**Background**

Our research group studies gait and balance. We need a small desktop robot that walks on two legs, so that students can run their own control programs on it. We build the robots ourselves, 20 a year, and students assemble and repair them. Our workshop has printers, a lathe, a mill, a laser cutter, woodworking tools and an electronics bench. Outside firms supply sheet metal, mouldings, machined parts and circuit boards.

**Goals**

- Walk forward and steer on level tables and floors, with steps of at least 40 mm.
- Lift the free foot at least 10 mm at mid-step, to pass over cables.
- Stop every drive with one press of up to 10 N. The press must not tip the standing robot, and the computer must have time to save its log.
- Change the battery without tools.
- Replace a broken leg or outer panel within a day, with hand tools and our own machines.

**Constraints**

- Mass: 650 g at most, with battery.
- Size when standing, leads included: 190 mm wide, 150 mm deep and 225 mm high at most.
- Battery: our stock lithium pack, 7.4 V, 900 mAh, 57 × 30 × 15 mm, 52 g.
- Computer: our stock Intel Edison modules, 35.5 × 25 × 3.9 mm, with a 70-pin connector and 1.8 V logic.
- Ports: one USB type A for added sensors and one Micro-B for programming, both reachable on the closed robot. They must withstand 8 kV contact discharge to IEC 61000-4-2.
- Environment: dry rooms, 15 to 35 °C.
- Cost: 300 euros a robot for materials and bought parts, with no tooling charges.

**Design reasoning**

**Walking with as few joints as possible**

Each joint costs a motor, a driver channel and mass, so I start with the gait. Knees would let the robot step up, but the brief asks only for level ground. Two joints a leg are enough: an ankle that rolls sideways and a hip that turns about the vertical. One foot pushes down with its outer edge and tips the body over the other foot. The free foot lifts, both hips swivel, and the body comes down one step ahead. Four drives walk and steer; six would strain the 300 euros.

I set the hip axes 56 mm apart. Swivelling from 25° one way to 25° the other moves the free hip 2 × 56 × sin 25° = 47 mm. Leaning 15° lifts the free ankle 56 × sin 15° = 14.5 mm, and at mid-step that foot is level.

The sole reaches 53 mm outward from the ankle axis, which lies 19 mm above the floor. With the pushing ankle at 30° and the body leaning 15°, the foot is tilted 15° to the floor. Its outer edge is then 19 cos 15° + 53 sin 15° = 32 mm below the axis, and the axis is 33.5 mm up. The push does nearly the whole lean and the standing ankle finishes it. A 70 mm reach would save about 4° of push, but the robot would be 196 mm wide.

**What the ankle must hold**

I size for 650 g. A pushing foot carries at most half the weight on its outer edge: 3.2 N × 53 mm = 0.17 N·m. A 9 g class servo stalls at about that. A standard servo stalls at 0.32 N·m for 45.5 g, so I take four of those.

On one foot, balance keeps the floor's reaction within the sole, whose inner edge is 16 mm from the ankle. That gives 6.4 N × 16 mm = 0.10 N·m, plus about 0.01 for the foot's own weight. A servo bears a third of stall, 0.107 N·m, for long, so there is no margin for standing on one foot indefinitely. A step is short; the program must not pause in one.

At the hip, the sole skids before the servo is strained: 6.4 N × 0.4 friction × 35 mm mean radius = 0.09 N·m.

The ankle servo could stand in the leg, but I lay it in the foot. Its mass is then near the floor, and the leg shrinks to two plates and a corner block. It sits in an upright frame of two 5 mm layers, glued into the sole, with its shaft forward. A single-arm horn points up behind the shin.

The weight goes forward to the shin and back along the shaft, so the leg bends under 6.4 N × 25 mm = 0.16 N·m. The horn and the two ball bearings on the servo's output must carry this. A second pivot behind each servo would be stiffer, but it needs another bracket and bearing at four joints. I leave it out for now; if horn or bearings prove too weak or loose, it must go in.

**A box light enough for those servos**

The body needs about 0.084 m² of sheet, and everything else comes to about 410 g.

| Sheet | Body | Robot |
|---|---|---|
| 3 mm birch plywood | 172 g | 580 g |
| 3 mm acrylic | 300 g | 710 g |
| 1.5 mm aluminium | 340 g | 750 g |

Only plywood stays under 650 g. The group's laser can cut it in an afternoon, with no tooling, and a broken panel is remade the same day. Legs, frames and soles are 5 mm plywood, because they carry the bending on narrow sections.

Laser-cut sheet asks for flat parts that locate each other. Tabs enter slots with 0.3 mm play and have 0.8 mm chamfers. Where a panel must come off, an M3 × 12 screw passes through one sheet into a nut held in a T-slot of the next. The posts with their shelves, each leg, and each foot with its frame are glued. The screw holes in the 5 mm sheet are drilled.

Two decks, with 27.5 mm between them, and two cross members form a stiff cell between the side walls. The hip servos hang in the lower deck with their shafts down, so the body's weight presses on their ears. Rubber grommets sit between ears and wood. Straight two-arm horns carry the legs.

**Fitting battery, stop and electronics under 225 mm**

Above the upper deck, two stepped posts carry two shelves. The battery lies on the top one, between the post heads with 1 mm play at each end, under a hook-and-loop strap. The box is open above it, so the pack is unplugged, unstrapped and lifted out.

A circuit board lying flat would need its own storey of about 30 mm, for a shelf, spacers, plugs and bending leads. The robot would be about 234 mm high. I stand the 88 × 62 mm board upright inside the rear plate, with both USB ports and the battery socket at the open rim.

The stop is a latching push button on a nose of the lower shelf, on the centre line. It lies 15 mm behind the toes when the feet point straight ahead, so a downward press can't tip the standing robot. It breaks the supply of the 5 V servo converter only. The computer has its own 3.3 V converter, senses the loss and shuts down in order. Pull-down resistors keep the servos limp while it boots. A clamp array at each USB socket is meant to take the discharges.

Four stalled servos take 4 × 0.8 A × 5 V = 16 W. With 2.5 W for USB and 2 W for the computer, that is 3.2 A at 6.4 V, and I estimate 3.9 A with losses. The fuse is 5 A, the switch 6 A and the battery plug 6.5 A.

**Leads that follow the feet**

The ankle leads hang in slack loops between the legs and run aft under the lower deck. A cable tie on an open tongue in the deck's rear edge takes any pull. They rise through the 12 mm gap behind the decks to keyed headers. They pass through no hole, so a foot comes off with its lead once that tie is cut and the lead unplugged.

**Order of building**

1. Press the nuts into decks and walls, hang the hip servos under the lower deck, centre them and fit their horns.
2. Add cross members, upper deck, posts and shelves. Screw on the walls before the posts' glue sets, so that the walls align the shelves.
3. Fit the legs, then the feet with their centred servos.
4. With both ends open, tie the leads and strap in the battery.
5. Screw the board to the rear plate and fit that, plug in the servos and the switch, close the front, and plug in the battery last.

For service, the front plate comes off with four screws. A leg comes off with two horn screws at the hip and two at the ankle.

**Check against the brief**

- Step of 40 mm: 47 mm by geometry. Slip of the bare wooden soles is to be tested, and so is steering with unequal hip swivels.
- Lift of 10 mm: 14.5 mm by geometry at mid-step. Play and sag of the joints are to be tested; beyond 4.5 mm of loss, the lean must grow.
- Stop: one press cuts all four drives and can't tip the standing robot, but the switch's force isn't specified; one of at most 10 N must be chosen. Saving the log depends on the computer's program and is to be tested. Pressed in mid-step, the robot drops onto its raised foot. The button lies about 41 mm below the rim, so a hand must reach in. Both stay open until the group is asked; a longer button would ease the reach.
- Battery change without tools: met.
- Repair: met for outer panels, which are cut and screwed on. A leg's wood glue can take a day to reach full strength, so glued spares must be kept. Posts and shelves are glued, and a broken one means rebuilding that stack.
- Mass: about 580 g of the 650 g, on an estimate from volumes and bought weights, without the converters and small parts on the board. These must be added, and a robot weighed, before it counts as met.
- Size: about 167 mm wide with the feet slightly toed in, 130 mm deep, and 204 mm high over the battery lead; met against 190, 150 and 225 mm.
- Battery, computer and ports: met in size and place. The computer's pin connections are to be tested on the first board.
- 8 kV discharge: not shown; the arrays' rating must be fixed, then both ports tested.
- Dry rooms, 15 to 35 °C: bare plywood suits them. Heating of the board with stalled servos is to be tested.
- Cost: not costed; the parts list must be priced against 300 euros. Four drives, laser-cut plywood, joints without a second pivot and no tooling serve it.

The weakest point is balance. I estimate that the centre of mass lies only 7 to 10 mm inside the standing sole's edge, so this is the first thing to test. If it is too small, the lean or the soles' inner edge must grow. The servos have no brake and go limp when stopped. They can also turn further than the legs allow: a driver beneath the students' programs must keep the hips within ±30° and the ankles within ±35°, and never turn both toes or both heels fully inward at once.

design.py (build123d, millimetres) builds the pieces and their assembly, and ends with product, the parts list, where each made piece names the folder of its shop programs. Its other words: bodies: what moves as one, the first standing still; joins: how the copies of a body hold; joints: a tree, each at 0 in the pose drawn; holds_by: the pair that keeps a setting, or hand, or load; flexible: thin and springy; cables: drawn only; order: each copy with the way it comes from, and how far; show: about six seconds of the product at work; in_place: wound, tied or threaded where it sits; yearly: how many are made in a year; spec: the ratings, loads, sizes and flows of such a product; drives: what moves each axis; balances: it walks, flies, swims or balances. Part 1 of 2:

FILE: design.py
"""A laser-cut plywood biped with two hip and two ankle servos.

x runs to the rear, y to the robot's right, z up. Pairs are numbered left first.
"""
from math import radians, tan

from build123d import *


# ---- Plywood and its joints
PLY = 3                              # body
LEG_PLY = 5                          # legs and feet
PLAY = 0.3                           # of a tab in its slot
LEAD_IN = 0.8                        # chamfer on the corners of every tab
M3_HOLE = 3.4
T_SLOT_DEPTH, T_SLOT_W = 10, 3.3     # takes an M3 x 12 through one sheet
T_NUT_AT = 3.5                       # from the sheet's edge to the nut
T_NUT_POCKET = (2.3, 5.7)            # an ISO 4032 M3 nut is pressed in, and can't turn
T_NIB_GAP, T_NIB_R = 5.2, 1          # two nibs crush on the nut's flats and keep it until its screw comes

# ---- Standard servo (Hitec HS-425BB), from the underside of its ears
SERVO_L, SERVO_W = 40, 20
SERVO_SHAFT_IN = 10                  # shaft from the case's end
SERVO_MID = SERVO_L / 2 - SERVO_SHAFT_IN
SERVO_DEEP = 26.6
SERVO_SHOULDER, SERVO_DECK, SERVO_BOSS = 7, 9, 10
SERVO_DECK_END = 22                  # raised gear cover, from the shaft
SERVO_SEAMS = (-21.5, -2)
SERVO_WINDOW = (41, 20.5)            # for a standard-size case, which is up to 40.6 long
EAR_SPAN, EAR_W, EAR_T = 54, 18.5, 2.5
EAR_PITCH = (48, 10)
EAR_HOLE, EAR_SLOT = 4.5, 2.6
SHAFT_D, SHAFT_SEAT = 6, 3           # the output stands in two ball bearings
SPLINE_D, SPLINE_ROOT, SPLINE_TEETH, SPLINE_TOP = 5.8, 5.4, 24, 13
SHAFT_THREAD_END = 5.5               # M2.5 for the horn's centre screw; the nylon grips and locks it
LEAD_DEEP, LEAD_SLEEVE = 24, (1.5, 3.8)     # the lead leaves the shaft end of the case
LEAD_NOTCH = (2.2, 4.2)              # lets the sleeve and the folded lead through a window
GROMMET_D, GROMMET_LIP = 6.5, 1.2    # a lip is 1.5 free, and is drawn as squeezed
EYELET_D, EYELET_FLANGE = 3.6, 0.3   # limits the squeeze of a grommet
EAR_GAP = GROMMET_LIP + EYELET_FLANGE
EAR_TOP = EAR_T + GROMMET_LIP

# ---- Heavy-duty horns
HUB_D, HUB_BASE, HUB_WEB, HUB_BORE = 9.5, 10.4, 1.5, 5.2
HORN_T, HORN_PILOT = 5, 1.7          # a horn screw ends flush with the arm's back
ARM_ROOT, ARM_TIP_D = 9, 6.5
ARM_FACE, ARM_REACH = 16, 29         # single-arm horn behind the leg
BAR_FACE, BAR_REACH = 17.5, 12       # straight two-arm horn at the hip
HORN_PITCH = 19                      # the two screws of a leg plate
SPACER_D, HORN_SPACER = 6, 3

# ---- Leg: two like plates, finger-jointed at a right angle
LEG_L, LEG_W = 43, 30
LEG_SLOT_AT = 15.5                   # from the plate's free end
LEG_SLOT = (5, 3.6)                  # as narrow as the laser cuts in this sheet
LEG_NOTCH_AT, LEG_NOTCH = 24, (5, 10)
LEG_HOLE = 2.4
LEG_LIFT = 1                         # lower edge above the ankle axis
LEG_FRONT = LEG_L - LEG_SLOT_AT      # front face ahead of the hip axis
ARM_MID = LEG_LIFT + LEG_SLOT_AT
CORNER_BLOCK = (8, LEG_W - 2 * LEG_NOTCH[0])     # inside the finger joint

# ---- Foot and ankle frame, outward from the ankle axis
FOOT_L, FOOT_OUT, FOOT_IN = 116, 53, 17
FOOT_TAPER = 11                      # degrees, of the inner edge toward toe and heel
FOOT_R, FOOT_INSTEP_R = 27, 60
FRAME_L, FRAME_H, FRAME_R = 62, 28, 5
FRAME_AXIS = 14                      # ankle axis above the foot
FRAME_TENON = (36, 4.3)              # ends short of the sole

# ---- Axes
ANKLE_Z = LEG_PLY + FRAME_AXIS
LEG_TOP = ANKLE_Z + LEG_LIFT + LEG_L
HIP_X = SERVO_MID                    # the hip servos lie centred in the deck
HIP_SPAN = 56
HIP_RANGE, ANKLE_RANGE = 30, 35      # the controller's limits; it never turns both toes, or both heels, fully inward at once
LEAN, PUSH, SWIVEL = 15, 30, 25      # in walking: the standing ankle, the pushing ankle, and both hips
LEFT, RIGHT = -1, 1
SIDES = (LEFT, RIGHT)
TOE_IN = {LEFT: 4, RIGHT: 5}

# ---- Body; heights are those of a sheet's middle
HIP_DECK_Z = LEG_TOP + BAR_FACE + EAR_GAP + PLY / 2
DECK_RISE = 30.5
UPPER_DECK_Z = HIP_DECK_Z + DECK_RISE
CROSS_Z = HIP_DECK_Z + DECK_RISE / 2
SWITCH_SHELF_Z = UPPER_DECK_Z + 28
BATTERY_SHELF_Z = SWITCH_SHELF_Z + 20
WALL_L, WALL_H, WALL_R = 114, 115.5, 6
WALL_PITCH = 96
INSIDE = WALL_PITCH - PLY
RIM_Z = HIP_DECK_Z - 8 + WALL_H
END_W, END_H, END_R = 121, 120, 14
END_TAB, END_TAB_Z, END_SCREW_PITCH = 51, RIM_Z - 48, 72
DECK_L = 90
DECK_TAB, DECK_SCREW_PITCH = 24, 65
CROSS_TAB = 9.5                      # two cross members stand between the decks
CROSS_TENON, CROSS_RELIEF = 30, (12, 2.5)   # into the decks, and room for their nuts
SHELF_L = 42
SHELF_TAB, SHELF_TAB_SHORT = 14, 1   # these tabs end inside the wall
KEY_HOLE, KEY_HOLE_X = (10, 16), 24.5        # a hexagon key reaches the hip screws; the rear two pass the hip leads

# ---- Leads. The ankle leads are tied under a tongue in the hip deck's rear edge, and rise in the open behind both decks
SERVO_CORE, POWER_CORE = 1.2, 1.8
TONGUE, TONGUE_HEAD = (7.5, 8), (2.5, 10)
TONGUE_NOTCH = 4                     # on each side; the tie slips in over the head
TIE_X = DECK_L / 2 - (TONGUE[0] + TONGUE_HEAD[0]) / 2
TIE_W, TIE_T, TIE_HEAD = 2.5, 1, (4.6, 4, 3.6)

# ---- Battery, on the top shelf between two posts that carry both shelves
BATTERY, BATTERY_R = (30, 57, 15), 2.5
BATTERY_PLAY, BATTERY_STOP_H = 1, 12         # at each end, and how far a post stands above the shelf
POST_PITCH = BATTERY[1] + 2 * BATTERY_PLAY + PLY
POST_FOOT_W, POST_WAIST_W, POST_HEAD_W = 34, 26, 18      # a shelf lies on each step
POST_TENON = 20
STRAP_W, STRAP_T, STRAP_SLOT = 12, 1.5, (3, 14)

# ---- Latching push-button switch, on a nose of the lower shelf ahead of the battery
SWITCH_X, SWITCH_NOSE_W, SWITCH_HOLE = -33, 26, 12.4
SWITCH_BEZEL, SWITCH_BUSH, SWITCH_BODY = (17, 3), (12, 10), (11, 7)      # the bush is M12 x 0.75
SWITCH_LUG, SWITCH_LUG_PITCH = 5, 6
SWITCH_NUT = (14, 2)
BUTTON_D, BUTTON_L, BUTTON_PROUD = 10, 8, 3  # as latched on
BUTTON_TRAVEL = (-1, 2)                      # from there: fully pressed, and off

# ---- Carrier board, from its middle; it stands upright inside the rear plate
BOARD_L, BOARD_H, BOARD_T, BOARD_R = 88, 62, 1.6, 1
BOARD_Z = RIM_Z - 7 - BOARD_H / 2
BOARD_PITCH, BOARD_SPACER = (44, 52), 4
PIN, PIN_TAIL = 0.64, 3.4            # square header pins
CONTACT_GRIP = 0.04                  # a plug's spring contact, drawn as a tight hole
NANO_PITCH, NANO_DRILL = 2.5, 1.2    # Molex Nano-Fit, side entry, for the battery
NANO_BODY, NANO_POCKET, NANO_PLUG_L = (5.9, 4, 8.5), (4.9, 3, 6.7), 13
NANO_MOUTH, NANO_PEGS_AT, NANO_PEG_DRILL = 10.4, 7.18, 1.7       # from its pins
VH_PITCH, VH_PIN, VH_DRILL = 3.96, 1.14, 1.7     # JST VH, for the switch: neither plug goes on the other's socket
VH_BASE, VH_PLUG_L, VH_OFFSET = (7.9, 6.8, 3.2), 13, -1.4
KK_PITCH, KK_DRILL = 2.54, 1.2       # keyed three-pin servo header
KK_BASE, KK_PLUG = (7.6, 5.8, 3.2), (7.8, 3.8, 12.8)
USB_SHELL, USB_MOUTH, USB_REACH = (13.1, 5.7, 14), (12.5, 5.1), 13   # USB 2.0 type A
USB_LIFT = 1.2
USB_PINS, USB_DRILL = (-3.5, -1, 1, 3.5), 0.95
USB_LEGS, USB_LEG_DRILL = (6.57, 2.71), 2.3
MICRO_SHELL, MICRO_MOUTH, MICRO_REACH = (7.5, 2.4, 5), (6.9, 1.85), 3.4      # USB 2.0 Micro-B
MICRO_PEGS, MICRO_PEG_DRILL = (2.5, -1.46), 0.85
MICRO_LEGS, MICRO_LEG_SLOT = (3.5, 1.24), (1.3, 0.6)
BATTERY_SOCKET_AT = (-11, 21.5)
SWITCH_SOCKET_AT = (-36.5, 21)
USB_AT, MICRO_AT = (35, 26), (11, 28.3)
SERVO_HEADERS_AT = [(13.5, -20), (4.5, -20), (-4.5, -20), (-13.5, -20)]   # left hip and ankle, right ankle and hip
MODULE, MODULE_AT = (35.5, 25, 0.9), (23.5, 0)   # Intel Edison, 3.9 over both shields
MODULE_SHIELD = 1.5
MODULE_STACK = 3                     # Hirose DF40HC, 70 pins
MODULE_HOLES, M2_HOLE = [(-15.25, -10), (15.25, 10)], 2.2
DF40, DF40_POCKET, DF40_AT = (16.6, 3.4), (15.2, 1.8), (-3, 7.5)

ON_BASE = (Align.CENTER, Align.CENTER, Align.MIN)
UNDER_TOP = (Align.CENTER, Align.CENTER, Align.MAX)


# ---------------------------------------------------------------- plywood
def t_slot():
    """Channel for an M3 screw and pocket for its nut, running along +x from a sheet's edge."""
    with BuildSketch(mode=Mode.PRIVATE) as slot:
        Rectangle(T_SLOT_DEPTH, T_SLOT_W, align=(Align.MIN, Align.CENTER))
        with Locations((T_NUT_AT, 0)):
            Rectangle(*T_NUT_POCKET, align=(Align.MIN, Align.CENTER))
        with Locations((T_NUT_AT + T_NUT_POCKET[0] / 2, 0)):
            with GridLocations(0, T_NIB_GAP + 2 * T_NIB_R, 1, 2):
                Circle(T_NIB_R, mode=Mode.SUBTRACT)
    return slot.sketch


def tab_strip(width, height):
    """A strip that ends in tabs, with a lead-in at each corner."""
    with BuildSketch(mode=Mode.PRIVATE) as strip:
        Rectangle(width, height)
        chamfer(strip.vertices(), LEAD_IN)
    return strip.sketch


def make_front_plate():
    """y is the height above the middle of the side walls' tabs."""
    with BuildPart() as plate:
        with BuildSketch():
            with Locations((0, RIM_Z - END_H / 2 - END_TAB_Z)):
                RectangleRounded(END_W, END_H, END_R)
            with GridLocations(WALL_PITCH, 0, 2, 1):
                Rectangle(PLY + PLAY, END_TAB + PLAY, mode=Mode.SUBTRACT)
        extrude(amount=PLY)
        with GridLocations(WALL_PITCH, END_SCREW_PITCH, 2, 2):
            Hole(M3_HOLE / 2)
    return plate.part


def make_rear_plate():
    with BuildPart() as plate:
        add(make_front_plate())
        with Locations((0, BOARD_Z - END_TAB_Z)):        # the board's screws
            with GridLocations(*BOARD_PITCH, 2, 2):
                Hole(M3_HOLE / 2)
    return plate.part


def make_side_wall():
    """y is the height above the middle of its end tabs."""
    slot, tabs = t_slot(), tab_strip(WALL_L + 2 * PLY, END_TAB)
    with BuildPart() as wall:
        with BuildSketch():
            with Locations((0, RIM_Z - WALL_H / 2 - END_TAB_Z)):
                RectangleRounded(WALL_L, WALL_H, WALL_R)
            add(tabs)
            with GridLocations(0, END_SCREW_PITCH, 1, 2):
                with PolarLocations(-WALL_L / 2, 2):
                    add(slot, mode=Mode.SUBTRACT)
            with Locations((0, HIP_DECK_Z - END_TAB_Z), (0, UPPER_DECK_Z - END_TAB_Z)):
                Rectangle(DECK_TAB + PLAY, PLY + PLAY, mode=Mode.SUBTRACT)
            with Locations((0, BATTERY_SHELF_Z - END_TAB_Z), (0, SWITCH_SHELF_Z - END_TAB_Z)):
                Rectangle(SHELF_TAB + PLAY, PLY + PLAY, mode=Mode.SUBTRACT)
            with Locations((0, CROSS_Z - END_TAB_Z)):
                with GridLocations(DECK_SCREW_PITCH, 0, 2, 1):
                    Rectangle(PLY + PLAY, CROSS_TAB + PLAY, mode=Mode.SUBTRACT)
        extrude(amount=PLY)
        with Locations((0, CROSS_Z - END_TAB_Z)):
            with GridLocations(DECK_SCREW_PITCH, DECK_RISE, 2, 2):
                Hole(M3_HOLE / 2)
    return wall.part


def deck_outline():
    """A tab between two T-slots toward each wall, and a mortise for each cross member."""
    slot, tabs = t_slot(), tab_strip(DECK_TAB, INSIDE + 2 * PLY)
    with BuildSketch(mode=Mode.PRIVATE) as deck:
        Rectangle(DECK_L, INSIDE)
        add(tabs)
        with GridLocations(DECK_SCREW_PITCH, 0, 2, 1):
            Rectangle(PLY + PLAY, CROSS_TENON + PLAY, mode=Mode.SUBTRACT)
            with PolarLocations(-INSIDE / 2, 2, start_angle=90):
                add(slot, mode=Mode.SUBTRACT)
    return deck.sketch


def servo_window():
    """For a standard servo whose shaft and lead lie toward +x."""
    with BuildSketch(mode=Mode.PRIVATE) as window:
        Rectangle(*SERVO_WINDOW)
        with Locations((SERVO_WINDOW[0] / 2, 0)):
            Rectangle(*LEAD_NOTCH, align=(Align.MIN, Align.CENTER))
    return window.sketch


def make_hip_deck():
    outline, window = deck_outline(), servo_window()
    with BuildPart() as deck:
        with BuildSketch():
            add(outline)
            with GridLocations(0, HIP_SPAN, 1, 2):       # the hip servos hang in these windows
                add(window, mode=Mode.SUBTRACT)
            with Locations((DECK_L / 2, 0)):             # tongue for the ankle leads' tie
                Rectangle(TONGUE[0], TONGUE[1] + 2 * TONGUE_NOTCH, align=(Align.MAX, Align.CENTER), mode=Mode.SUBTRACT)
                Rectangle(*TONGUE, align=(Align.MAX, Align.CENTER))
                RectangleRounded(*TONGUE_HEAD, 1, align=(Align.MAX, Align.CENTER))
        extrude(amount=PLY)
        with GridLocations(0, HIP_SPAN, 1, 2):
            with GridLocations(*EAR_PITCH, 2, 2):
                Hole(M3_HOLE / 2)
    return deck.part


def make_upper_deck():
    outline = deck_outline()
    with BuildPart() as deck:
        with BuildSketch():
            add(outline)
            with GridLocations(0, POST_PITCH, 1, 2):
                Rectangle(POST_TENON + PLAY, PLY + PLAY, mode=Mode.SUBTRACT)
            with GridLocations(2 * KEY_HOLE_X, HIP_SPAN, 2, 2):
                RectangleRounded(*KEY_HOLE, 3, mode=Mode.SUBTRACT)
        extrude(amount=PLY)
    return deck.part


def make_cross_member():
    height = DECK_RISE - PLY
    tabs, tenons = tab_strip(INSIDE + 2 * PLY, CROSS_TAB), tab_strip(CROSS_TENON, height + 2 * PLY)
    with BuildPart() as member:
        with BuildSketch():
            Rectangle(INSIDE, height)
            with GridLocations(INSIDE - CROSS_RELIEF[0], height - CROSS_RELIEF[1], 2, 2):
                Rectangle(*CROSS_RELIEF, mode=Mode.SUBTRACT)
            add(tabs)
            add(tenons)
        extrude(amount=PLY)
    return member.part


def make_shelf_post():
    """y is the height above the upper deck. Its steps hold both shelves level for the walls, and its head stops the battery endwise."""
    steps = ((POST_FOOT_W, SWITCH_SHELF_Z - UPPER_DECK_Z - PLY), (POST_WAIST_W, BATTERY_SHELF_Z - UPPER_DECK_Z - PLY),
             (POST_HEAD_W, BATTERY_SHELF_Z - UPPER_DECK_Z + BATTERY_STOP_H))
    tenon = tab_strip(POST_TENON, 2 * PLY)
    with BuildPart() as post:
        with BuildSketch() as outline:
            for width, height in steps:
                Rectangle(width, height, align=(Align.CENTER, Align.MIN))
                chamfer(outline.vertices().group_by(Axis.Y)[-1], LEAD_IN)
            add(tenon)
        extrude(amount=PLY)
    return post.part


def shelf_outline(post_w):
    """A tab toward each wall, and a mortise for each post."""
    tabs = tab_strip(SHELF_TAB, INSIDE + 2 * (PLY - SHELF_TAB_SHORT))
    with BuildSketch(mode=Mode.PRIVATE) as shelf:
        RectangleRounded(SHELF_L, INSIDE, 2)
        add(tabs)
        with GridLocations(0, POST_PITCH, 1, 2):
            Rectangle(post_w + PLAY, PLY + PLAY, mode=Mode.SUBTRACT)
    return shelf.sketch


def make_battery_shelf():
    outline = shelf_outline(POST_HEAD_W)
    with BuildPart() as shelf:
        with BuildSketch():
            add(outline)
            with GridLocations(BATTERY[0] + STRAP_SLOT[0], 0, 2, 1):     # the strap stays in these when it is open
                Rectangle(*STRAP_SLOT, mode=Mode.SUBTRACT)
        extrude(amount=PLY)
    return shelf.part


def make_switch_shelf():
    outline = shelf_outline(POST_WAIST_W)
    with BuildPart() as shelf:
        with BuildSketch():
            add(outline)
            with Locations((SWITCH_X, 0)):
                Circle(SWITCH_NOSE_W / 2)
                Rectangle(-SWITCH_X, SWITCH_NOSE_W, align=(Align.MIN, Align.CENTER))
        extrude(amount=PLY)
        with Locations((SWITCH_X, 0)):
            Hole(SWITCH_HOLE / 2)
    return shelf.part


def make_leg_plate():
    """y runs from the free end to the joint, where the finger on +x meets that of its twin."""
    gap = (LEG_W + PLAY) / 2
    with BuildPart() as plate:
        with BuildSketch():
            Rectangle(LEG_W, LEG_L, align=(Align.CENTER, Align.MIN))
            with Locations((-LEG_W / 2, LEG_L)):
                Rectangle(gap, LEG_PLY, align=(Align.MIN, Align.MAX), mode=Mode.SUBTRACT)
            with Locations((0, LEG_NOTCH_AT)):
                with GridLocations(LEG_W - LEG_NOTCH[0], 0, 2, 1):
                    Rectangle(*LEG_NOTCH, mode=Mode.SUBTRACT)
            with Locations((0, LEG_SLOT_AT)):
                SlotOverall(*LEG_SLOT, rotation=90, mode=Mode.SUBTRACT)
        extrude(amount=LEG_PLY)
        with Locations((0, LEG_SLOT_AT)):
            with GridLocations(0, HORN_PITCH, 1, 2):
                Hole(LEG_HOLE / 2)
    return plate.part


def make_corner_block():
    """Glued under the top plate and behind the shin; it takes the bending off their finger joint."""
    with BuildPart() as block:
        with BuildSketch():
            Rectangle(*CORNER_BLOCK, align=(Align.MIN, Align.CENTER))
        extrude(amount=LEG_PLY)
    return block.part


def make_ankle_frame():
    """One of two layers, about the middle of the servo's window; +x is inboard."""
    window = servo_window()
    with BuildPart() as frame:
        with BuildSketch() as outline:
            with Locations((0, -FRAME_AXIS)):
                Rectangle(FRAME_L, FRAME_H, align=(Align.CENTER, Align.MIN))
                Rectangle(*FRAME_TENON, align=(Align.CENTER, Align.MAX))
            fillet(outline.vertices().group_by(Axis.Y)[-1], FRAME_R)
            chamfer(outline.vertices().group_by(Axis.Y)[0], LEAD_IN)
            add(window, mode=Mode.SUBTRACT)
        extrude(amount=LEG_PLY)
        with GridLocations(*EAR_PITCH, 2, 2):
            Hole(M3_HOLE / 2)
    return frame.part


def make_foot():
    """y runs outward from the ankle axis; toe and heel are alike, so one shape serves both sides."""
    narrow = FOOT_L / 2 * tan(radians(FOOT_TAPER)) - FOOT_IN
    with BuildPart() as foot:
        with BuildSketch() as sole:
            Polygon((0, -FOOT_IN), (FOOT_L / 2, narrow), (FOOT_L / 2, FOOT_OUT), (-FOOT_L / 2, FOOT_OUT), (-FOOT_L / 2, narrow), align=None)
            instep, *corners = sole.vertices().sort_by(Axis.Y)
            fillet(corners, FOOT_R)
            fillet(sole.vertices().sort_by_distance(instep)[0], FOOT_INSTEP_R)
            with Locations((0, SERVO_MID)):              # mortise for the frame
                Rectangle(2 * LEG_PLY + PLAY, FRAME_TENON[0] + PLAY, mode=Mode.SUBTRACT)
        extrude(amount=LEG_PLY)
    return foot.part


# ---------------------------------------------------------------- carrier board
NANO_PINS = [(side * NANO_PITCH / 2, 0) for side in SIDES]
NANO_PEGS = [(x, NANO_PEGS_AT) for x, _ in NANO_PINS]
VH_PINS = [(side * VH_PITCH / 2, 0) for side in SIDES]
KK_PINS = [(-KK_PITCH, 0), (0, 0), (KK_PITCH, 0)]
USB_LEGS_AT, MICRO_PEGS_AT, MICRO_LEGS_AT = ([(side * x, y) for side in SIDES] for x, y in (USB_LEGS, MICRO_PEGS, MICRO_LEGS))


def make_carrier_board():
    with BuildPart() as board:
        with BuildSketch():
            RectangleRounded(BOARD_L, BOARD_H, BOARD_R)
            with Locations(MICRO_AT):
                with Locations(*MICRO_LEGS_AT):
                    SlotOverall(*MICRO_LEG_SLOT, rotation=90, mode=Mode.SUBTRACT)
        extrude(amount=BOARD_T)
        with GridLocations(*BOARD_PITCH, 2, 2):
            Hole(M3_HOLE / 2)
        for places, pins, drill in (
            ([MODULE_AT], MODULE_HOLES, M2_HOLE),
            ([BATTERY_SOCKET_AT], NANO_PINS, NANO_DRILL),
            ([BATTERY_SOCKET_AT], NANO_PEGS, NANO_PEG_DRILL),
            ([SWITCH_SOCKET_AT], VH_PINS, VH_DRILL),
            (SERVO_HEADERS_AT, KK_PINS, KK_DRILL),
            ([USB_AT], [(x, 0) for x in USB_PINS], USB_DRILL),
            ([USB_AT], USB_LEGS_AT, USB_LEG_DRILL),
            ([MICRO_AT], MICRO_PEGS_AT, MICRO_PEG_DRILL),
        ):
            with Locations(*places):
                with Locations(*pins):
                    Hole(drill / 2)
    return board.part


# ---------------------------------------------------------------- servo and what comes with it
def spline():
    """Hitec's 24-tooth output spline."""
    corners = [Vector((SPLINE_ROOT if k % 2 else SPLINE_D) / 2, 0).rotate(Axis.Z, k * 180 / SPLINE_TEETH) for k in range(2 * SPLINE_TEETH)]
    return Face(Wire.make_polygon(corners))


def make_servo_case():
    """z is the shaft; the case lies along +x."""
    with BuildPart() as case:
        with BuildSketch(Plane.XY.offset(-SERVO_DEEP)):
            with Locations((SERVO_MID, 0)):
                RectangleRounded(SERVO_L, SERVO_W, 1.2)
        extrude(amount=SERVO_DEEP + SERVO_SHOULDER)
        chamfer(case.faces().filter_by(Plane.XY).edges(), 0.5)
        with BuildSketch(Plane.XY.offset(SERVO_SHOULDER)):           # gear cover
            with Locations((0.5 - SERVO_SHAFT_IN, 0)):
                RectangleRounded(SERVO_SHAFT_IN + SERVO_DECK_END, SERVO_W - 1.4, 1.5, align=(Align.MIN, Align.CENTER))
        extrude(amount=SERVO_DECK - SERVO_SHOULDER)
        chamfer(case.faces().sort_by(Axis.Z)[-1].edges(), 0.6)
        with Locations((SERVO_DECK_END - 2, 0, SERVO_SHOULDER)):     # over the first gear
            Cylinder(7.5, 1.2, align=ON_BASE)
        with Locations((0, 0, SERVO_DECK)):                          # over the upper bearing
            Cone(7, 6.5, SERVO_BOSS - SERVO_DECK, align=ON_BASE)
        with BuildSketch():                                          # ears
            with Locations((SERVO_MID, 0)):
                RectangleRounded(EAR_SPAN, EAR_W, 2)
                with GridLocations(*EAR_PITCH, 2, 2):
                    Circle(EAR_HOLE / 2, mode=Mode.SUBTRACT)
                with GridLocations(EAR_SPAN, EAR_PITCH[1], 2, 2):
                    Rectangle(EAR_SPAN - EAR_PITCH[0], EAR_SLOT, mode=Mode.SUBTRACT)
        extrude(amount=EAR_T)
        with BuildSketch(Plane.XZ):                                  # a rib on each ear
            with Locations((SERVO_MID, EAR_T)):
                Trapezoid(EAR_SPAN - 1, 2.5, 22, align=(Align.CENTER, Align.MIN))
        extrude(amount=0.7, both=True)
        with BuildSketch(*[Plane.XY.offset(z) for z in SERVO_SEAMS]):    # seams of the three mouldings
            with Locations((SERVO_MID, 0)):
                Rectangle(SERVO_L + 1, SERVO_W + 1)
                RectangleRounded(SERVO_L - 0.4, SERVO_W - 0.4, 1, mode=Mode.SUBTRACT)
        extrude(amount=0.3, mode=Mode.SUBTRACT)
        with Locations((SERVO_MID, 0, -SERVO_DEEP)):                 # four cross-recessed case screws in their wells
            with GridLocations(SERVO_L - 6, SERVO_W - 6, 2, 2):
                Cylinder(1.8, 1, align=ON_BASE, mode=Mode.SUBTRACT)
                with Locations((0, 0, 0.2)):
                    Cone(1.3, 1.6, 0.8, align=ON_BASE)
                Box(1.8, 0.4, 0.9, align=ON_BASE, mode=Mode.SUBTRACT)
                Box(0.4, 1.8, 0.9, align=ON_BASE, mode=Mode.SUBTRACT)
        with Locations((-SERVO_SHAFT_IN, 0, -LEAD_DEEP)):            # the lead's sleeve
            Box(2 * LEAD_SLEEVE[0], LEAD_SLEEVE[1], 3)
        with Locations((0, 0, SHAFT_SEAT)):
            Cylinder(SHAFT_D / 2 + 0.03, SERVO_BOSS, align=ON_BASE, mode=Mode.SUBTRACT)
    return case.part


def make_servo_output():
    teeth = spline()
    with BuildPart() as output:
        with Locations((0, 0, SHAFT_SEAT)):
            Cylinder(SHAFT_D / 2, SERVO_BOSS - SHAFT_SEAT, align=ON_BASE)
        extrude(Pos(Z=SERVO_BOSS) * teeth, amount=SPLINE_TOP - SERVO_BOSS)
        with Locations((0, 0, SPLINE_TOP)):
            Hole(2.5 / 2, SPLINE_TOP - SHAFT_THREAD_END)
    return output.part


def horn(outline, face, pilots):
    """A nylon horn where it sits on the servo, its centre screw sunk under its face."""
    teeth = spline()
    with BuildPart() as part:
        extrude(Pos(Z=face - HORN_T) * outline, amount=HORN_T)
        with Locations((0, 0, HUB_BASE)):
            Cylinder(HUB_D / 2, face - HUB_BASE, align=ON_BASE)
        extrude(teeth, amount=SPLINE_TOP, mode=Mode.SUBTRACT)
        with Locations((0, 0, face)):
            CounterBoreHole(1.35, HUB_BORE / 2, face - SPLINE_TOP - HUB_WEB)
            with Locations(*pilots):
                Hole(HORN_PILOT / 2)
    return part.part


def horn_arms(reach, count):
    with BuildSketch(mode=Mode.PRIVATE) as arms:
        with PolarLocations(0, count):
            Polygon((0, -ARM_ROOT / 2), (reach, -ARM_TIP_D / 2), (reach, ARM_TIP_D / 2), (0, ARM_ROOT / 2), align=None)
        with PolarLocations(reach, count):
            Circle(ARM_TIP_D / 2)
    return arms.sketch


def make_arm_horn():
    return horn(horn_arms(ARM_REACH, 1), ARM_FACE, [(ARM_MID + k * HORN_PITCH / 4, 0) for k in range(-2, 3)])


def make_straight_horn():
    return horn(horn_arms(BAR_REACH, 2), BAR_FACE, [(-HORN_PITCH / 2, 0), (HORN_PITCH / 2, 0)])


def make_grommet():
    with BuildPart() as grommet:
        with Locations((0, 0, -GROMMET_LIP), (0, 0, EAR_T)):
            Cylinder(GROMMET_D / 2, GROMMET_LIP, align=ON_BASE)
        Cylinder(EAR_HOLE / 2, EAR_T, align=ON_BASE)
        Hole(EYELET_D / 2)
    return grommet.part


def make_eyelet():
    with BuildPart() as eyelet:
        with Locations((0, 0, -EAR_GAP)):
            Cylinder(2.75, EYELET_FLANGE, align=ON_BASE)
            Cylinder(EYELET_D / 2, EAR_GAP + EAR_TOP, align=ON_BASE)
        Hole(3.1 / 2)
    return eyelet.part


# ---------------------------------------------------------------- fasteners
def screw(d, length, head_d, head_h, rim, crown_d, point, socket=None):
    """A domed head on z = 0 with a hexagon socket, or else a cross recess. point: the tip's diameter and length."""
    with BuildPart() as part:
        with BuildSketch(Plane.XZ):
            with BuildLine():
                Polyline((crown_d / 2, head_h), (0, head_h), (0, -length), (point[0] / 2, -length), (d / 2, point[1] - length), (d / 2, 0), (head_d / 2, 0), (head_d / 2, rim))
                RadiusArc((crown_d / 2, head_h), (head_d / 2, rim), head_d / 2)
            make_face()
        revolve(axis=Axis.Z)
        with BuildSketch(Plane.XY.offset(head_h)):
            if socket:
                RegularPolygon(socket / 2, 6, major_radius=False)
            else:
                with PolarLocations(0, 2, angular_range=180):
                    Rectangle(0.55 * head_d, 0.14 * head_d)
        extrude(amount=-0.65 * head_h, mode=Mode.SUBTRACT)
    return part.part


def make_button_screw(length):
    return screw(3, length, 5.7, 1.65, 0.25, 2.4, (2.3, 0.36), socket=2)


def make_horn_screw():
    return screw(2.2, 13, 4.2, 1.8, 1, 2.6, (0.4, 1.76))


def make_shaft_screw():
    return screw(2.5, 8, 4.7, 1.4, 0.2, 1.9, (1.9, 0.3), socket=1.5)


def make_module_screw():
    return screw(2, 8, 4, 1.6, 0.7, 2.4, (1.5, 0.24))


def make_nut(d, flats, height):
    with BuildPart() as nut:
        with BuildSketch():
            RegularPolygon(flats / 2, 6, major_radius=False)
        extrude(amount=height)
        with BuildSketch(Plane.XZ):
            Polygon((d / 2, 0), (flats / 2, 0), (0.6 * flats, 0.06 * flats), (0.6 * flats, height - 0.06 * flats), (flats / 2, height), (d / 2, height), align=None)
        revolve(axis=Axis.Z, mode=Mode.INTERSECT)
    return nut.part


def make_lock_nut():
    """ISO 10511 M3: a nut and the collar that holds its nylon ring."""
    plain = make_nut(3, 5.5, 2.4)
    with BuildPart() as nut:
        add(plain)
        with Locations((0, 0, 2.4)):
            Cylinder(2.6, 1.6, align=ON_BASE)
        fillet(nut.edges().sort_by(Axis.Z)[-1], 0.4)
        Hole(3 / 2)
    return nut.part


def make_spacer(d, bore, length):
    with BuildPart() as spacer:
        Cylinder(d / 2, length, align=ON_BASE)
        Hole(bore / 2)
    return spacer.part


# ---------------------------------------------------------------- bought electrics
def make_battery():
    with BuildPart() as battery:
        Box(*BATTERY, align=ON_BASE)
        fillet(battery.edges().filter_by(Axis.Y), BATTERY_R)
    return battery.part


def make_strap():
    """Hook-and-loop tape through both slots of the shelf; its ends overlap on top of the battery."""
    with BuildSketch() as bundle:
        with Locations((0, -PLY)):
            Rectangle(BATTERY[0], BATTERY[2] + PLY, align=(Align.CENTER, Align.MIN))
        fillet(bundle.vertices().group_by(Axis.Y)[-1], BATTERY_R)
    with BuildPart() as strap:
        with BuildSketch(Plane.XZ):
            add(bundle.sketch)
            offset(amount=STRAP_T)
            add(bundle.sketch, mode=Mode.SUBTRACT)
            with Locations((0, BATTERY[2] + STRAP_T)):
                Rectangle(BATTERY[0] - 2 * BATTERY_R, STRAP_T, align=(Align.CENTER, Align.MIN))
        extrude(amount=STRAP_W / 2, both=True)
    return strap.part


def make_lead_tie():
    """Drawn tight round the deck's tongue and both ankle leads, its tail cut off. It takes a pull off their plugs."""
    with BuildPart() as tie:
        with BuildSketch(Plane.YZ):
            with Locations((0, -SERVO_CORE / 2)):
                RectangleRounded(TONGUE[1] + 2 * TIE_T, PLY + SERVO_CORE + 2 * TIE_T, TIE_T)
                Rectangle(TONGUE[1], PLY + SERVO_CORE, mode=Mode.SUBTRACT)
        extrude(amount=TIE_W / 2, both=True)
        with Locations((0, 0, -PLY / 2 - SERVO_CORE)):
            Box(*TIE_HEAD, align=UNDER_TOP)
    return tie.part


def make_switch():
    """z = 0 is the underside of the bezel, which bears on the shelf."""
    with BuildPart() as switch:
        Cylinder(SWITCH_BEZEL[0] / 2, SWITCH_BEZEL[1], align=ON_BASE)
        chamfer(switch.faces().sort_by(Axis.Z)[-1].edges(), 1)
        Cylinder(SWITCH_BUSH[0] / 2, SWITCH_BUSH[1], align=UNDER_TOP)
        with Locations((0, 0, -SWITCH_BUSH[1])):
            Cylinder(SWITCH_BODY[0] / 2, SWITCH_BODY[1], align=UNDER_TOP)
            with Locations((0, 0, -SWITCH_BODY[1])):
                with GridLocations(0, SWITCH_LUG_PITCH, 1, 2):
                    Box(2.8, 0.5, SWITCH_LUG, align=UNDER_TOP)
        with Locations((0, 0, SWITCH_BEZEL[1])):
            Hole(BUTTON_D / 2 + 0.1, BUTTON_L - BUTTON_PROUD - BUTTON_TRAVEL[0])
    return switch.part


def make_switch_button():
    with BuildPart() as button:
        with Locations((0, 0, SWITCH_BEZEL[1] + BUTTON_PROUD)):
            Cylinder(BUTTON_D / 2, BUTTON_L, align=UNDER_TOP)
        fillet(button.faces().sort_by(Axis.Z)[-1].edges(), 1)
    return button.part


NANO_SIDE_ENTRY = Plane((0, NANO_MOUTH - NANO_POCKET[2], NANO_BODY[1] / 2), x_dir=(-1, 0, 0), z_dir=(0, 1, 0)).location


def make_battery_socket():
    """Its mouth looks along +y."""
    back = (Align.CENTER, Align.MAX, Align.CENTER)
    with BuildPart() as socket:
        with Locations((0, NANO_MOUTH, NANO_BODY[1] / 2)):
            Box(NANO_BODY[0], NANO_BODY[2], NANO_BODY[1], align=back)
            Box(NANO_POCKET[0], NANO_POCKET[2], NANO_POCKET[1], align=back, mode=Mode.SUBTRACT)
            with Locations((0, -1, NANO_BODY[1] / 2)):               # catch for the plug's latch
                Box(2, 1.5, 1.6, align=back)
        with Locations(*NANO_PEGS):
            Cylinder(NANO_PEG_DRILL / 2 - 0.1, 2.5, align=UNDER_TOP)
        with Locations((0, 0, NANO_BODY[1] / 2)):
            with Locations(*NANO_PINS):
                Box(PIN, PIN, NANO_BODY[1] / 2 + PIN_TAIL, align=UNDER_TOP)
                with Locations((0, -PIN / 2)):
                    Box(PIN, NANO_MOUTH - 2, PIN, align=(Align.CENTER, Align.MIN, Align.CENTER))
    return socket.part


def make_battery_plug():
    """Its two keyed noses are drawn as one, and its latch without the hook."""
    with BuildPart() as plug:
        Box(NANO_POCKET[0], NANO_POCKET[1], NANO_PLUG_L, align=ON_BASE)
        with Locations((0, 0, NANO_PLUG_L)):
            Box(NANO_BODY[0] - 0.3, NANO_BODY[1] - 0.4, NANO_PLUG_L - NANO_POCKET[2], align=UNDER_TOP)
        with Locations((0, NANO_BODY[1] / 2, NANO_POCKET[2] + 1)):   # latch, on its hinge
            Box(2.8, 2, 1, align=ON_BASE)
            with Locations((0, 1.3, 0)):
                Box(2.8, 0.8, 8)
        with Locations(*NANO_PINS):
            Box(PIN - CONTACT_GRIP, PIN - CONTACT_GRIP, 5, align=ON_BASE, mode=Mode.SUBTRACT)
    return plug.part


def make_switch_socket():
    with BuildPart() as socket:
        with Locations((0, VH_OFFSET)):
            Box(*VH_BASE, align=ON_BASE)
            with Locations((0, VH_BASE[1] / 2)):                     # locking wall, which keys the plug
                Box(5.5, 1.7, 9.4, align=(Align.CENTER, Align.MIN, Align.MIN))
        with Locations((0, 0, -PIN_TAIL)):
            with Locations(*VH_PINS):
                Box(VH_PIN, VH_PIN, 14.3, align=ON_BASE)
    return socket.part


def make_switch_plug():
    """Drawn without its latch."""
    with BuildPart() as plug:
        with Locations((0, VH_OFFSET)):
            Box(VH_BASE[0], VH_BASE[1] - 0.4, VH_PLUG_L, align=ON_BASE)
        with Locations(*VH_PINS):
            Box(VH_PIN - CONTACT_GRIP, VH_PIN - CONTACT_GRIP, 8.5, align=ON_BASE, mode=Mode.SUBTRACT)
    return plug.part


def make_servo_header():
    with BuildPart() as header:
        Box(*KK_BASE, align=ON_BASE)
        with Locations((0, 0.5 - KK_BASE[1] / 2)):                   # keying wall
            Box(2 * KK_PITCH, 1, 11.7, align=ON_BASE)
        with Locations((0, 0, -PIN_TAIL)):
            with Locations(*KK_PINS):
                Box(PIN, PIN, 14.2, align=ON_BASE)
    return header.part


def make_servo_plug():
    with BuildPart() as plug:
        Box(*KK_PLUG, align=ON_BASE)
        with Locations((0, -KK_PLUG[1] / 2)):                        # ribs on both sides of the keying wall
            with GridLocations(KK_PLUG[0] - 1, 0, 2, 1):
                Box(1, 2, 7, align=ON_BASE)
        with Locations(*KK_PINS):
            Box(PIN - CONTACT_GRIP, PIN - CONTACT_GRIP, 8.5, align=ON_BASE, mode=Mode.SUBTRACT)
    return plug.part


def make_usb_socket():
    """Its mouth looks along +y."""
    back = (Align.CENTER, Align.MAX, Align.CENTER)
    with BuildPart() as socket:
        with Locations((0, USB_REACH, USB_LIFT + USB_SHELL[1] / 2)):
            Box(USB_SHELL[0], USB_SHELL[2], USB_SHELL[1], align=back)
            Box(USB_MOUTH[0], 9, USB_MOUTH[1], align=back, mode=Mode.SUBTRACT)
            with Locations((0, -0.5, 1)):                            # tongue
                Box(11.1, 8.5, 1.8, align=back)
        with Locations((0, 1.5)):                                    # foot
            Box(10.5, 4, USB_LIFT, align=ON_BASE)
        with Locations((0, 0, USB_LIFT + 1)):
            with Locations(*[(x, 0) for x in USB_PINS]):
                Box(0.6, 0.3, 5, align=UNDER_TOP)
            with Locations(*USB_LEGS_AT):
                Box(0.4, 1.8, 5, align=UNDER_TOP)
    return socket.part


def make_device_socket():
    """Its mouth looks along +y, and is drawn without its two keying bevels."""
    back = (Align.CENTER, Align.MAX, Align.CENTER)
    with BuildPart() as socket:
        with Locations((0, MICRO_REACH, MICRO_SHELL[1] / 2)):
            Box(MICRO_SHELL[0], MICRO_SHELL[2], MICRO_SHELL[1], align=back)
            Box(MICRO_MOUTH[0], 3.5, MICRO_MOUTH[1], align=back, mode=Mode.SUBTRACT)
            with Locations((0, -0.8, 0.35)):                         # tongue
                Box(5, 2.7, 0.6, align=back)
        with Locations(*MICRO_PEGS_AT):
            Box(0.6, 0.25, 1.2, align=UNDER_TOP)
        with Locations(*MICRO_LEGS_AT):
            Box(0.25, 0.9, 1.2, align=UNDER_TOP)
    return socket.part


def make_module_socket():
    with BuildPart() as socket:
        Box(*DF40, MODULE_STACK, align=ON_BASE)
        with Locations((0, 0, MODULE_STACK)):
            Box(*DF40_POCKET, 1.1, align=UNDER_TOP, mode=Mode.SUBTRACT)
    return socket.part


def make_module():
    with BuildPart() as module:
        with BuildSketch():
            RectangleRounded(MODULE[0], MODULE[1], 1)
        extrude(amount=MODULE[2])
        with BuildSketch(Plane.XY.offset(MODULE[2])):                # upper shield
            RectangleRounded(MODULE[0] - 10.5, MODULE[1] - 2, 1)
        extrude(amount=MODULE_SHIELD)
        with BuildSketch():                                          # lower shield, beside the plug
            with Locations((0, -3.5)):
                RectangleRounded(MODULE[0] - 10.5, MODULE[1] - 9, 1)
        extrude(amount=-MODULE_SHIELD)
        with Locations(DF40_AT):
            Box(*DF40_POCKET, 1, align=UNDER_TOP)
        with Locations(*MODULE_HOLES):
            Hole(M2_HOLE / 2)
    return module.part


# ---------------------------------------------------------------- where the pieces lie
def place(origin, x_dir, z_dir):
    return Plane(origin, x_dir=x_dir, z_dir=z_dir).location


def lying(z):
    return Pos(Z=z - PLY / 2)


def upright(origin, x_dir, thickness):
    """A sheet with its y up and its middle plane through origin."""
    return place(origin, x_dir, Vector(x_dir).cross(Vector(0, 0, 1))) * Pos(Z=-thickness / 2)


def t_nut(head):
    """The nut in the T-slot that this screw enters."""
    return head * Pos(Z=-PLY - T_NUT_AT) * Rot(X=180)

EARS = [Pos(SERVO_MID, 0) * hole for hole in GridLocations(*EAR_PITCH, 2, 2).locations]
END_PLATES = [upright((end * (WALL_L + PLY) / 2, 0, END_TAB_Z), (0, end, 0), PLY) for end in (-1, 1)]
WALLS = [upright((0, side * WALL_PITCH / 2, END_TAB_Z), (-side, 0, 0), PLY) for side in SIDES]
END_SCREWS = [plate * Pos(Z=PLY) * hole for plate in END_PLATES for hole in GridLocations(WALL_PITCH, END_SCREW_PITCH, 2, 2).locations]
WALL_SCREWS = [wall * Pos(0, CROSS_Z - END_TAB_Z, PLY) * hole * Rot(Z=90) for wall in WALLS for hole in GridLocations(DECK_SCREW_PITCH, DECK_RISE, 2, 2).locations]

HIP = {s: Pos(HIP_X, s * HIP_SPAN / 2) for s in SIDES}
LEG = {s: HIP[s] * Rot(Z=s * TOE_IN[s]) for s in SIDES}
HIP_SERVO = {s: HIP[s] * place((0, 0, LEG_TOP + BAR_FACE), (-1, 0, 0), (0, 0, -1)) for s in SIDES}
HIP_HORN = {s: LEG[s] * place((0, 0, LEG_TOP + BAR_FACE), (-1, 0, 0), (0, 0, -1)) for s in SIDES}
ANKLE_SERVO = {s: LEG[s] * place((-LEG_PLY - EAR_GAP, 0, ANKLE_Z), (0, s, 0), (-1, 0, 0)) for s in SIDES}
ANKLE_HORN = {s: LEG[s] * place((-LEG_PLY - EAR_GAP, 0, ANKLE_Z), (0, 0, 1), (-1, 0, 0)) for s in SIDES}
TOP_PLATE = {s: LEG[s] * place((LEG_SLOT_AT, 0, LEG_TOP - LEG_PLY / 2), (0, s, 0), (0, 0, s)) * Pos(Z=-LEG_PLY / 2) for s in SIDES}
SHIN_PLATE = {s: LEG[s] * upright((LEG_PLY / 2 - LEG_FRONT, 0, ANKLE_Z + LEG_LIFT), (0, -s, 0), LEG_PLY) for s in SIDES}
FRAMES = [LEG[s] * upright((layer * LEG_PLY / 2, s * SERVO_MID, ANKLE_Z), (0, -s, 0), LEG_PLY) for s in SIDES for layer in (-1, 1)]

SERVOS = [*HIP_SERVO.values(), *ANKLE_SERVO.values()]
HORNS = [*HIP_HORN.values(), *ANKLE_HORN.values()]
HIP_EARS = [HIP_SERVO[s] * ear for s in SIDES for ear in EARS]
ANKLE_EARS = [ANKLE_SERVO[s] * ear for s in SIDES for ear in EARS]
HORN_SPACERS = [HIP_HORN[s] * Pos(k * HORN_PITCH / 2, 0, BAR_FACE + LEG_PLY) for s in SIDES for k in (-1, 1)] + [
    ANKLE_HORN[s] * Pos(ARM_MID + k * HORN_PITCH / 2, 0, ARM_FACE + LEG_PLY) for s in SIDES for k in (-1, 1)]

BOARD = place((WALL_L / 2 - BOARD_SPACER, 0, BOARD_Z), (0, -1, 0), (-1, 0, 0))
ON_BOARD = BOARD * Pos(Z=BOARD_T)
BOARD_HOLES = [BOARD * hole for hole in GridLocations(*BOARD_PITCH, 2, 2).locations]
MODULE_POSTS = [ON_BOARD * Pos(*MODULE_AT) * Pos(*hole) for hole in MODULE_HOLES]
SERVO_PLUGS = [ON_BOARD * Pos(*at, KK_BASE[2]) for at in SERVO_HEADERS_AT]
BATTERY_PLUG = ON_BOARD * Pos(*BATTERY_SOCKET_AT) * NANO_SIDE_ENTRY
SWITCH_PLUG = ON_BOARD * Pos(*SWITCH_SOCKET_AT, VH_BASE[2])
ON_SHELF = Pos(Z=BATTERY_SHELF_Z + PLY / 2)
SWITCH = Pos(SWITCH_X, 0, SWITCH_SHELF_Z + PLY / 2)

if __name__ == "__main__":
    side_wall, cross_member, shelf_post = make_side_wall(), make_cross_member(), make_shelf_post()
    leg_plate, corner_block, ankle_frame, foot = make_leg_plate(), make_corner_block(), make_ankle_frame(), make_foot()
    servo_case, servo_output, straight_horn, arm_horn = make_servo_case(), make_servo_output(), make_straight_horn(), make_arm_horn()
    grommet, eyelet, shaft_screw, horn_screw = make_grommet(), make_eyelet(), make_shaft_screw(), make_horn_screw()
    m3x12, m3x14, m3x20 = make_button_screw(12), make_button_screw(14), make_button_screw(20)
    m3_nut, lock_nut = make_nut(3, 5.5, 2.4), make_lock_nut()
    module_screw, m2_nut = make_module_screw(), make_nut(2, 4, 1.6)
    horn_spacer, board_spacer = make_spacer(SPACER_D, LEG_HOLE, HORN_SPACER), make_spacer(SPACER_D, M3_HOLE, BOARD_SPACER)
    module_spacer = make_spacer(4, M2_HOLE, MODULE_STACK)
    servo_header, servo_plug = make_servo_header(), make_servo_plug()
    assembly = Compound(children=[
        lying(HIP_DECK_Z) * make_hip_deck(),  # Hip deck-1
        lying(UPPER_DECK_Z) * make_upper_deck(),  # Upper deck-1
        *[upright((end * DECK_SCREW_PITCH / 2, 0, CROSS_Z), (0, 1, 0), PLY) * cross_member for end in (-1, 1)],  # Cross member
        *[upright((0, s * POST_PITCH / 2, UPPER_DECK_Z + PLY / 2), (1, 0, 0), PLY) * shelf_post for s in SIDES],  # Shelf post
        lying(BATTERY_SHELF_Z) * make_battery_shelf(),  # Battery shelf-1
        lying(SWITCH_SHELF_Z) * make_switch_shelf(),  # Switch shelf-1
        *[at * side_wall for at in WALLS],  # Side wall
        END_PLATES[0] * make_front_plate(),  # Front plate-1
        END_PLATES[1] * make_rear_plate(),  # Rear plate-1
        *[at * m3x12 for at in WALL_SCREWS + END_SCREWS],  # Panel screw
        *[t_nut(at) * m3_nut for at in WALL_SCREWS + END_SCREWS],  # Panel nut
        *[at * leg_plate for s in SIDES for at in (TOP_PLATE[s], SHIN_PLATE[s])],  # Leg plate
        *[LEG[s] * Pos(LEG_PLY - LEG_FRONT, 0, LEG_TOP - 2 * LEG_PLY) * corner_block for s in SIDES],  # Corner block
        *[at * ankle_frame for at in FRAMES],  # Ankle frame
        *[LEG[s] * Rot(Z=90 - s * 90) * foot for s in SIDES],  # Foot
        *[at * servo_case for at in SERVOS],  # Servo case
        *[at * servo_output for at in HORNS],  # Servo output
        *[HIP_HORN[s] * straight_horn for s in SIDES],  # Straight horn
        *[ANKLE_HORN[s] * arm_horn for s in SIDES],  # Arm horn
        *[at * Pos(Z=SPLINE_TOP + HUB_WEB) * shaft_screw for at in HORNS],  # Shaft screw
        *[at * horn_spacer for at in HORN_SPACERS],  # Horn spacer
        *[at * Pos(Z=HORN_SPACER) * horn_screw for at in HORN_SPACERS],  # Horn screw
        *[at * grommet for at in HIP_EARS + ANKLE_EARS],  # Grommet
        *[at * eyelet for at in HIP_EARS + ANKLE_EARS],  # Eyelet
        *[at * Pos(Z=-EAR_GAP - PLY) * Rot(X=180) * m3x14 for at in HIP_EARS],  # Hip screw
        *[at * Pos(Z=EAR_TOP) * Rot(Z=90) * lock_nut for at in HIP_EARS],  # Hip nut
        *[at * Pos(Z=EAR_TOP) * m3x20 for at in ANKLE_EARS],  # Ankle screw
        *[at * Pos(Z=-EAR_GAP - 2 * LEG_PLY) * Rot(180, 0, 90) * lock_nut for at in ANKLE_EARS],  # Ankle nut
        BOARD * make_carrier_board(),  # Carrier board-1
        *[at * Pos(Z=-BOARD_SPACER) * board_spacer for at in BOARD_HOLES],  # Board spacer
        *[at * Pos(Z=-BOARD_SPACER - PLY) * Rot(X=180) * m3x14 for at in BOARD_HOLES],  # Board screw
        *[at * Pos(Z=BOARD_T) * lock_nut for at in BOARD_HOLES],  # Board nut
        ON_BOARD * Pos(*MODULE_AT) * Pos(*DF40_AT) * make_module_socket(),  # Module socket-1
        ON_BOARD * Pos(*MODULE_AT, MODULE_STACK) * make_module(),  # Edison module-1
        *[at * module_spacer for at in MODULE_POSTS],  # Module spacer
        *[at * Pos(Z=MODULE_STACK + MODULE[2]) * module_screw for at in MODULE_POSTS],  # Module screw
        *[at * Pos(Z=-BOARD_T) * Rot(X=180) * m2_nut for at in MODULE_POSTS],  # Module nut
        ON_BOARD * Pos(*USB_AT) * make_usb_socket(),  # USB socket-1
        ON_BOARD * Pos(*MICRO_AT) * make_device_socket(),  # Device socket-1
        ON_BOARD * Pos(*BATTERY_SOCKET_AT) * make_battery_socket(),  # Battery socket-1
        ON_BOARD * Pos(*SWITCH_SOCKET_AT) * make_switch_socket(),  # Switch socket-1
        *[ON_BOARD * Pos(*at) * servo_header for at in SERVO_HEADERS_AT],  # Servo header
        *[at * servo_plug for at in SERVO_PLUGS],  # Servo plug
        BATTERY_PLUG * make_battery_plug(),  # Battery plug-1
        SWITCH_PLUG * make_switch_plug(),  # Switch plug-1
        Pos(TIE_X, 0, HIP_DECK_Z) * make_lead_tie(),  # Lead tie-1
        ON_SHELF * make_battery(),  # Battery-1
        ON_SHELF * make_strap(),  # Battery strap-1
        SWITCH * make_switch(),  # Power switch-1
        SWITCH * make_switch_button(),  # Switch button-1
        SWITCH * Pos(Z=-PLY - SWITCH_NUT[1]) * make_nut(SWITCH_BUSH[0], *SWITCH_NUT),  # Switch nut-1
    ])


# ---------------------------------------------------------------- the product
def copies(name, first, count):
    return [f"{name}-{n}" for n in range(first, first + count)]


def point(at, x=0, y=0, z=0):
    return [round(v, 3) for v in (at * Pos(x, y, z)).position]


def way(at, x=0, y=0, z=0):
    return [round(v, 5) for v in ((at * Pos(x, y, z)).position - at.position).normalized()]


def put(names, direction=None, travel=15):
    step = {"put": [names] if isinstance(names, str) else names}
    return {**step, "from": direction, "travel": travel} if direction else step


UP, DOWN, FORE, AFT = [0, 0, 1], [0, 0, -1], [-1, 0, 0], [1, 0, 0]
NAME = {LEFT: "left", RIGHT: "right"}
NUMBER = {LEFT: 1, RIGHT: 2}
HORN_NAMES = copies("Straight horn", 1, 2) + copies("Arm horn", 1, 2)
NUTS_IN = {sheet: [f"Panel nut-{n}" for n in nuts] for sheet, nuts in (
    ("Hip deck-1", (1, 3, 5, 7)), ("Upper deck-1", (2, 4, 6, 8)), ("Side wall-1", (11, 12, 13, 14)), ("Side wall-2", (9, 10, 15, 16)))}


def servo_group(n):
    """Servo n with its grommets and eyelets."""
    at, ear = SERVOS[n - 1], 4 * n - 3
    return {"group": f"servo {n}", "steps": [
        put([f"Servo case-{n}", f"Servo output-{n}"]),
        put(copies("Grommet", ear, 2), way(at, x=-1), 8),
        put(copies("Grommet", ear + 2, 2), way(at, x=1), 8),
        put(copies("Eyelet", ear, 4), way(at, z=-1), 35),
    ]}


def horn_steps(n):
    """The servo is driven to its centre before its horn goes on."""
    out = way(SERVOS[n - 1], z=1)
    return [put(HORN_NAMES[n - 1], out), put(f"Shaft screw-{n}", out)]


def hip_steps(side):
    n = NUMBER[side]
    return [
        servo_group(n), put(f"@servo {n}", DOWN, 40),
        put(copies("Hip screw", 4 * n - 3, 4), UP, 30), put(copies("Hip nut", 4 * n - 3, 4), DOWN, 30), *horn_steps(n),
    ]


def wall_steps(side):
    """The nuts for both end plates are pressed into the wall while it lies flat."""
    n, out = NUMBER[side], [0, side, 0]
    return [
        {"group": f"{NAME[side]} wall", "steps": [put(f"Side wall-{n}"), put(NUTS_IN[f"Side wall-{n}"], out)]},
        put(f"@{NAME[side]} wall", out), put(copies("Panel screw", 4 * n - 3, 4), out),
    ]


def leg_steps(side):
    n, name, ahead, behind = NUMBER[side], NAME[side], way(LEG[side], x=-1), way(LEG[side], x=1)
    return [
        {"group": f"{name} leg", "steps": [put(f"Leg plate-{2 * n - 1}"), put(f"Leg plate-{2 * n}", ahead), put(f"Corner block-{n}", behind)]},
        put(f"@{name} leg", DOWN, 30),
        put(copies("Horn spacer", 2 * n - 1, 2), DOWN, 50), put(copies("Horn screw", 2 * n - 1, 2), DOWN, 50),
        servo_group(n + 2),
        {"group": f"{name} foot", "steps": [
            put(f"Foot-{n}"), put(f"Ankle frame-{2 * n - 1}", UP), put(f"Ankle frame-{2 * n}", UP),
            put(f"@servo {n + 2}", ahead, 90),
            put(copies("Ankle screw", 4 * n - 3, 4), ahead, 60), put(copies("Ankle nut", 4 * n - 3, 4), behind, 60), *horn_steps(n + 2),
        ]},
        put(f"@{name} foot", DOWN, 60),
        put(copies("Horn spacer", 2 * n + 3, 2), ahead, 50), put(copies("Horn screw", 2 * n + 3, 2), ahead, 50),
    ]


def leg_copies(side):
    n = NUMBER[side]
    turned = [f"{part}-{k}" for part in ("Servo output", "Shaft screw") for k in (n, n + 2)]
    screwed = [c for part in ("Horn spacer", "Horn screw") for k in (2 * n - 1, 2 * n + 3) for c in copies(part, k, 2)]
    return copies("Leg plate", 2 * n - 1, 2) + [f"Corner block-{n}", f"Straight horn-{n}", f"Arm horn-{n}"] + turned + screwed


def foot_copies(side):
    n = NUMBER[side]
    ears = [c for part, k in (("Grommet", 5), ("Eyelet", 5), ("Ankle screw", -3), ("Ankle nut", -3)) for c in copies(part, 4 * n + k, 4)]
    return [f"Foot-{n}", f"Servo case-{n + 2}"] + copies("Ankle frame", 2 * n - 1, 2) + ears


def stride(standing, start, end):
    """The free foot pushes the body over the standing one with its outer edge, lifts, is swung ahead by both hips, and lets the body down."""
    poses = [(LEAN, PUSH, start, 0.6), (LEAN, LEAN, (start + end) / 2, 0.45), (LEAN, PUSH, end, 0.45), (0, 0, end, 0.5)]
    return [{"move": {f"{NAME[standing]} ankle": standing * lean, f"{NAME[-standing]} ankle": standing * push,
                      **{f"{NAME[s]} hip": swivel - s * TOE_IN[s] for s in SIDES}}, "seconds": seconds}
            for lean, push, swivel, seconds in poses]


def cores(route, colours, d):
    """The cores of a flat lead, side by side. route: body, point, heading and the direction across the lead."""
    middle = (len(colours) - 1) / 2
    return [{"d": d, "finish": f"{colour} plastic",
             "through": [[body, list(Vector(at) + Vector(across).normalized() * (k - middle) * d), list(heading)] for body, at, heading, across in route]}
            for k, colour in enumerate(colours)]


def servo_lead(n, body, between, header):
    """From the sleeve of servo n to its plug."""
    at, plug = SERVOS[n - 1], SERVO_PLUGS[header]
    start = (body, point(at, -SERVO_SHAFT_IN - LEAD_SLEEVE[0], 0, -LEAD_DEEP), way(at, x=-1), way(at, y=-1))
    end = ("body", point(plug, z=KK_PLUG[2]), AFT, ACROSS)
    return cores([start, *between, end], ("black", "red", "yellow"), SERVO_CORE)


def hip_lead(side):
    """Straight up behind the servo, through the upper deck."""
    x, y = KEY_HOLE_X + 2.5, side * HIP_SPAN / 2
    return servo_lead(NUMBER[side], "body", [
        ("body", (x, y, UPPER_DECK_Z - 3), UP, ACROSS),
        ("body", (x - 2, y - side * 6, UPPER_DECK_Z + 14), (0, -0.7 * side, 1), ACROSS),
    ], 0 if side == LEFT else 3)


def ankle_lead(side, loop):
    """Round the frame's inner end, through a slack loop between the legs, aft under the hip deck's tongue, and up behind both decks."""
    foot, y, under = f"{NAME[side]} foot", side * 1.5 * SERVO_CORE, HIP_DECK_Z - (PLY + SERVO_CORE) / 2
    clear, edge, bend = -side * (FRAME_L / 2 - SERVO_MID + 3), DECK_L / 2, 5
    header = 1 if side == LEFT else 2
    plug_x, plug_y, plug_z = point(SERVO_PLUGS[header], z=KK_PLUG[2])
    over = UPPER_DECK_Z + bend
    return servo_lead(NUMBER[side] + 2, foot, [
        (foot, point(LEG[side], LEG_PLY + 2, clear, ANKLE_Z), way(LEG[side], x=-1), (0, 0, -side)),
        *loop,
        ("body", (TIE_X - 3, y, under), AFT, ACROSS),
        ("body", (edge, y, under), AFT, ACROSS),
        ("body", (edge + bend, y, under + bend), UP, ACROSS),
        ("body", (edge + bend, plug_y, UPPER_DECK_Z), UP, ACROSS),
        ("body", (edge, plug_y, over), FORE, ACROSS),
        ("body", (plug_x, plug_y, over), FORE, ACROSS),
        ("body", (plug_x - (plug_z - over) / 2, plug_y, (plug_z + over) / 2), UP, ACROSS),
    ], header)


ACROSS = (0, -1, 0)
LEFT_LOOP = [                        # the loops hang free; each point goes with the link that it follows most
    ("left foot", (2, -4, 21), (-1, 0, 0.4), (0.4, 0.3, 1)),
    ("left leg", (-8, 0, 31), (-0.3, 1, 0.7), (-1, 0, -0.3)),
    ("left leg", (-6, 4, 42), (0.6, -0.2, 1), (-0.6, -1, 0)),
    ("body", (4, -1, 59), (0.5, -0.2, 1), ACROSS),
    ("body", (19, -2, 78), (1, 0, 0.5), ACROSS),
]
RIGHT_LOOP = [
    ("right foot", (8, 3, 27), UP, (-1, -0.3, 0)),
    ("right leg", (20, 4, 39), (1, 0, 0.2), (0, -1, 0.4)),
    ("body", (34, 2, 51), UP, ACROSS),
    ("body", (22, 2.5, 71), UP, ACROSS),
]
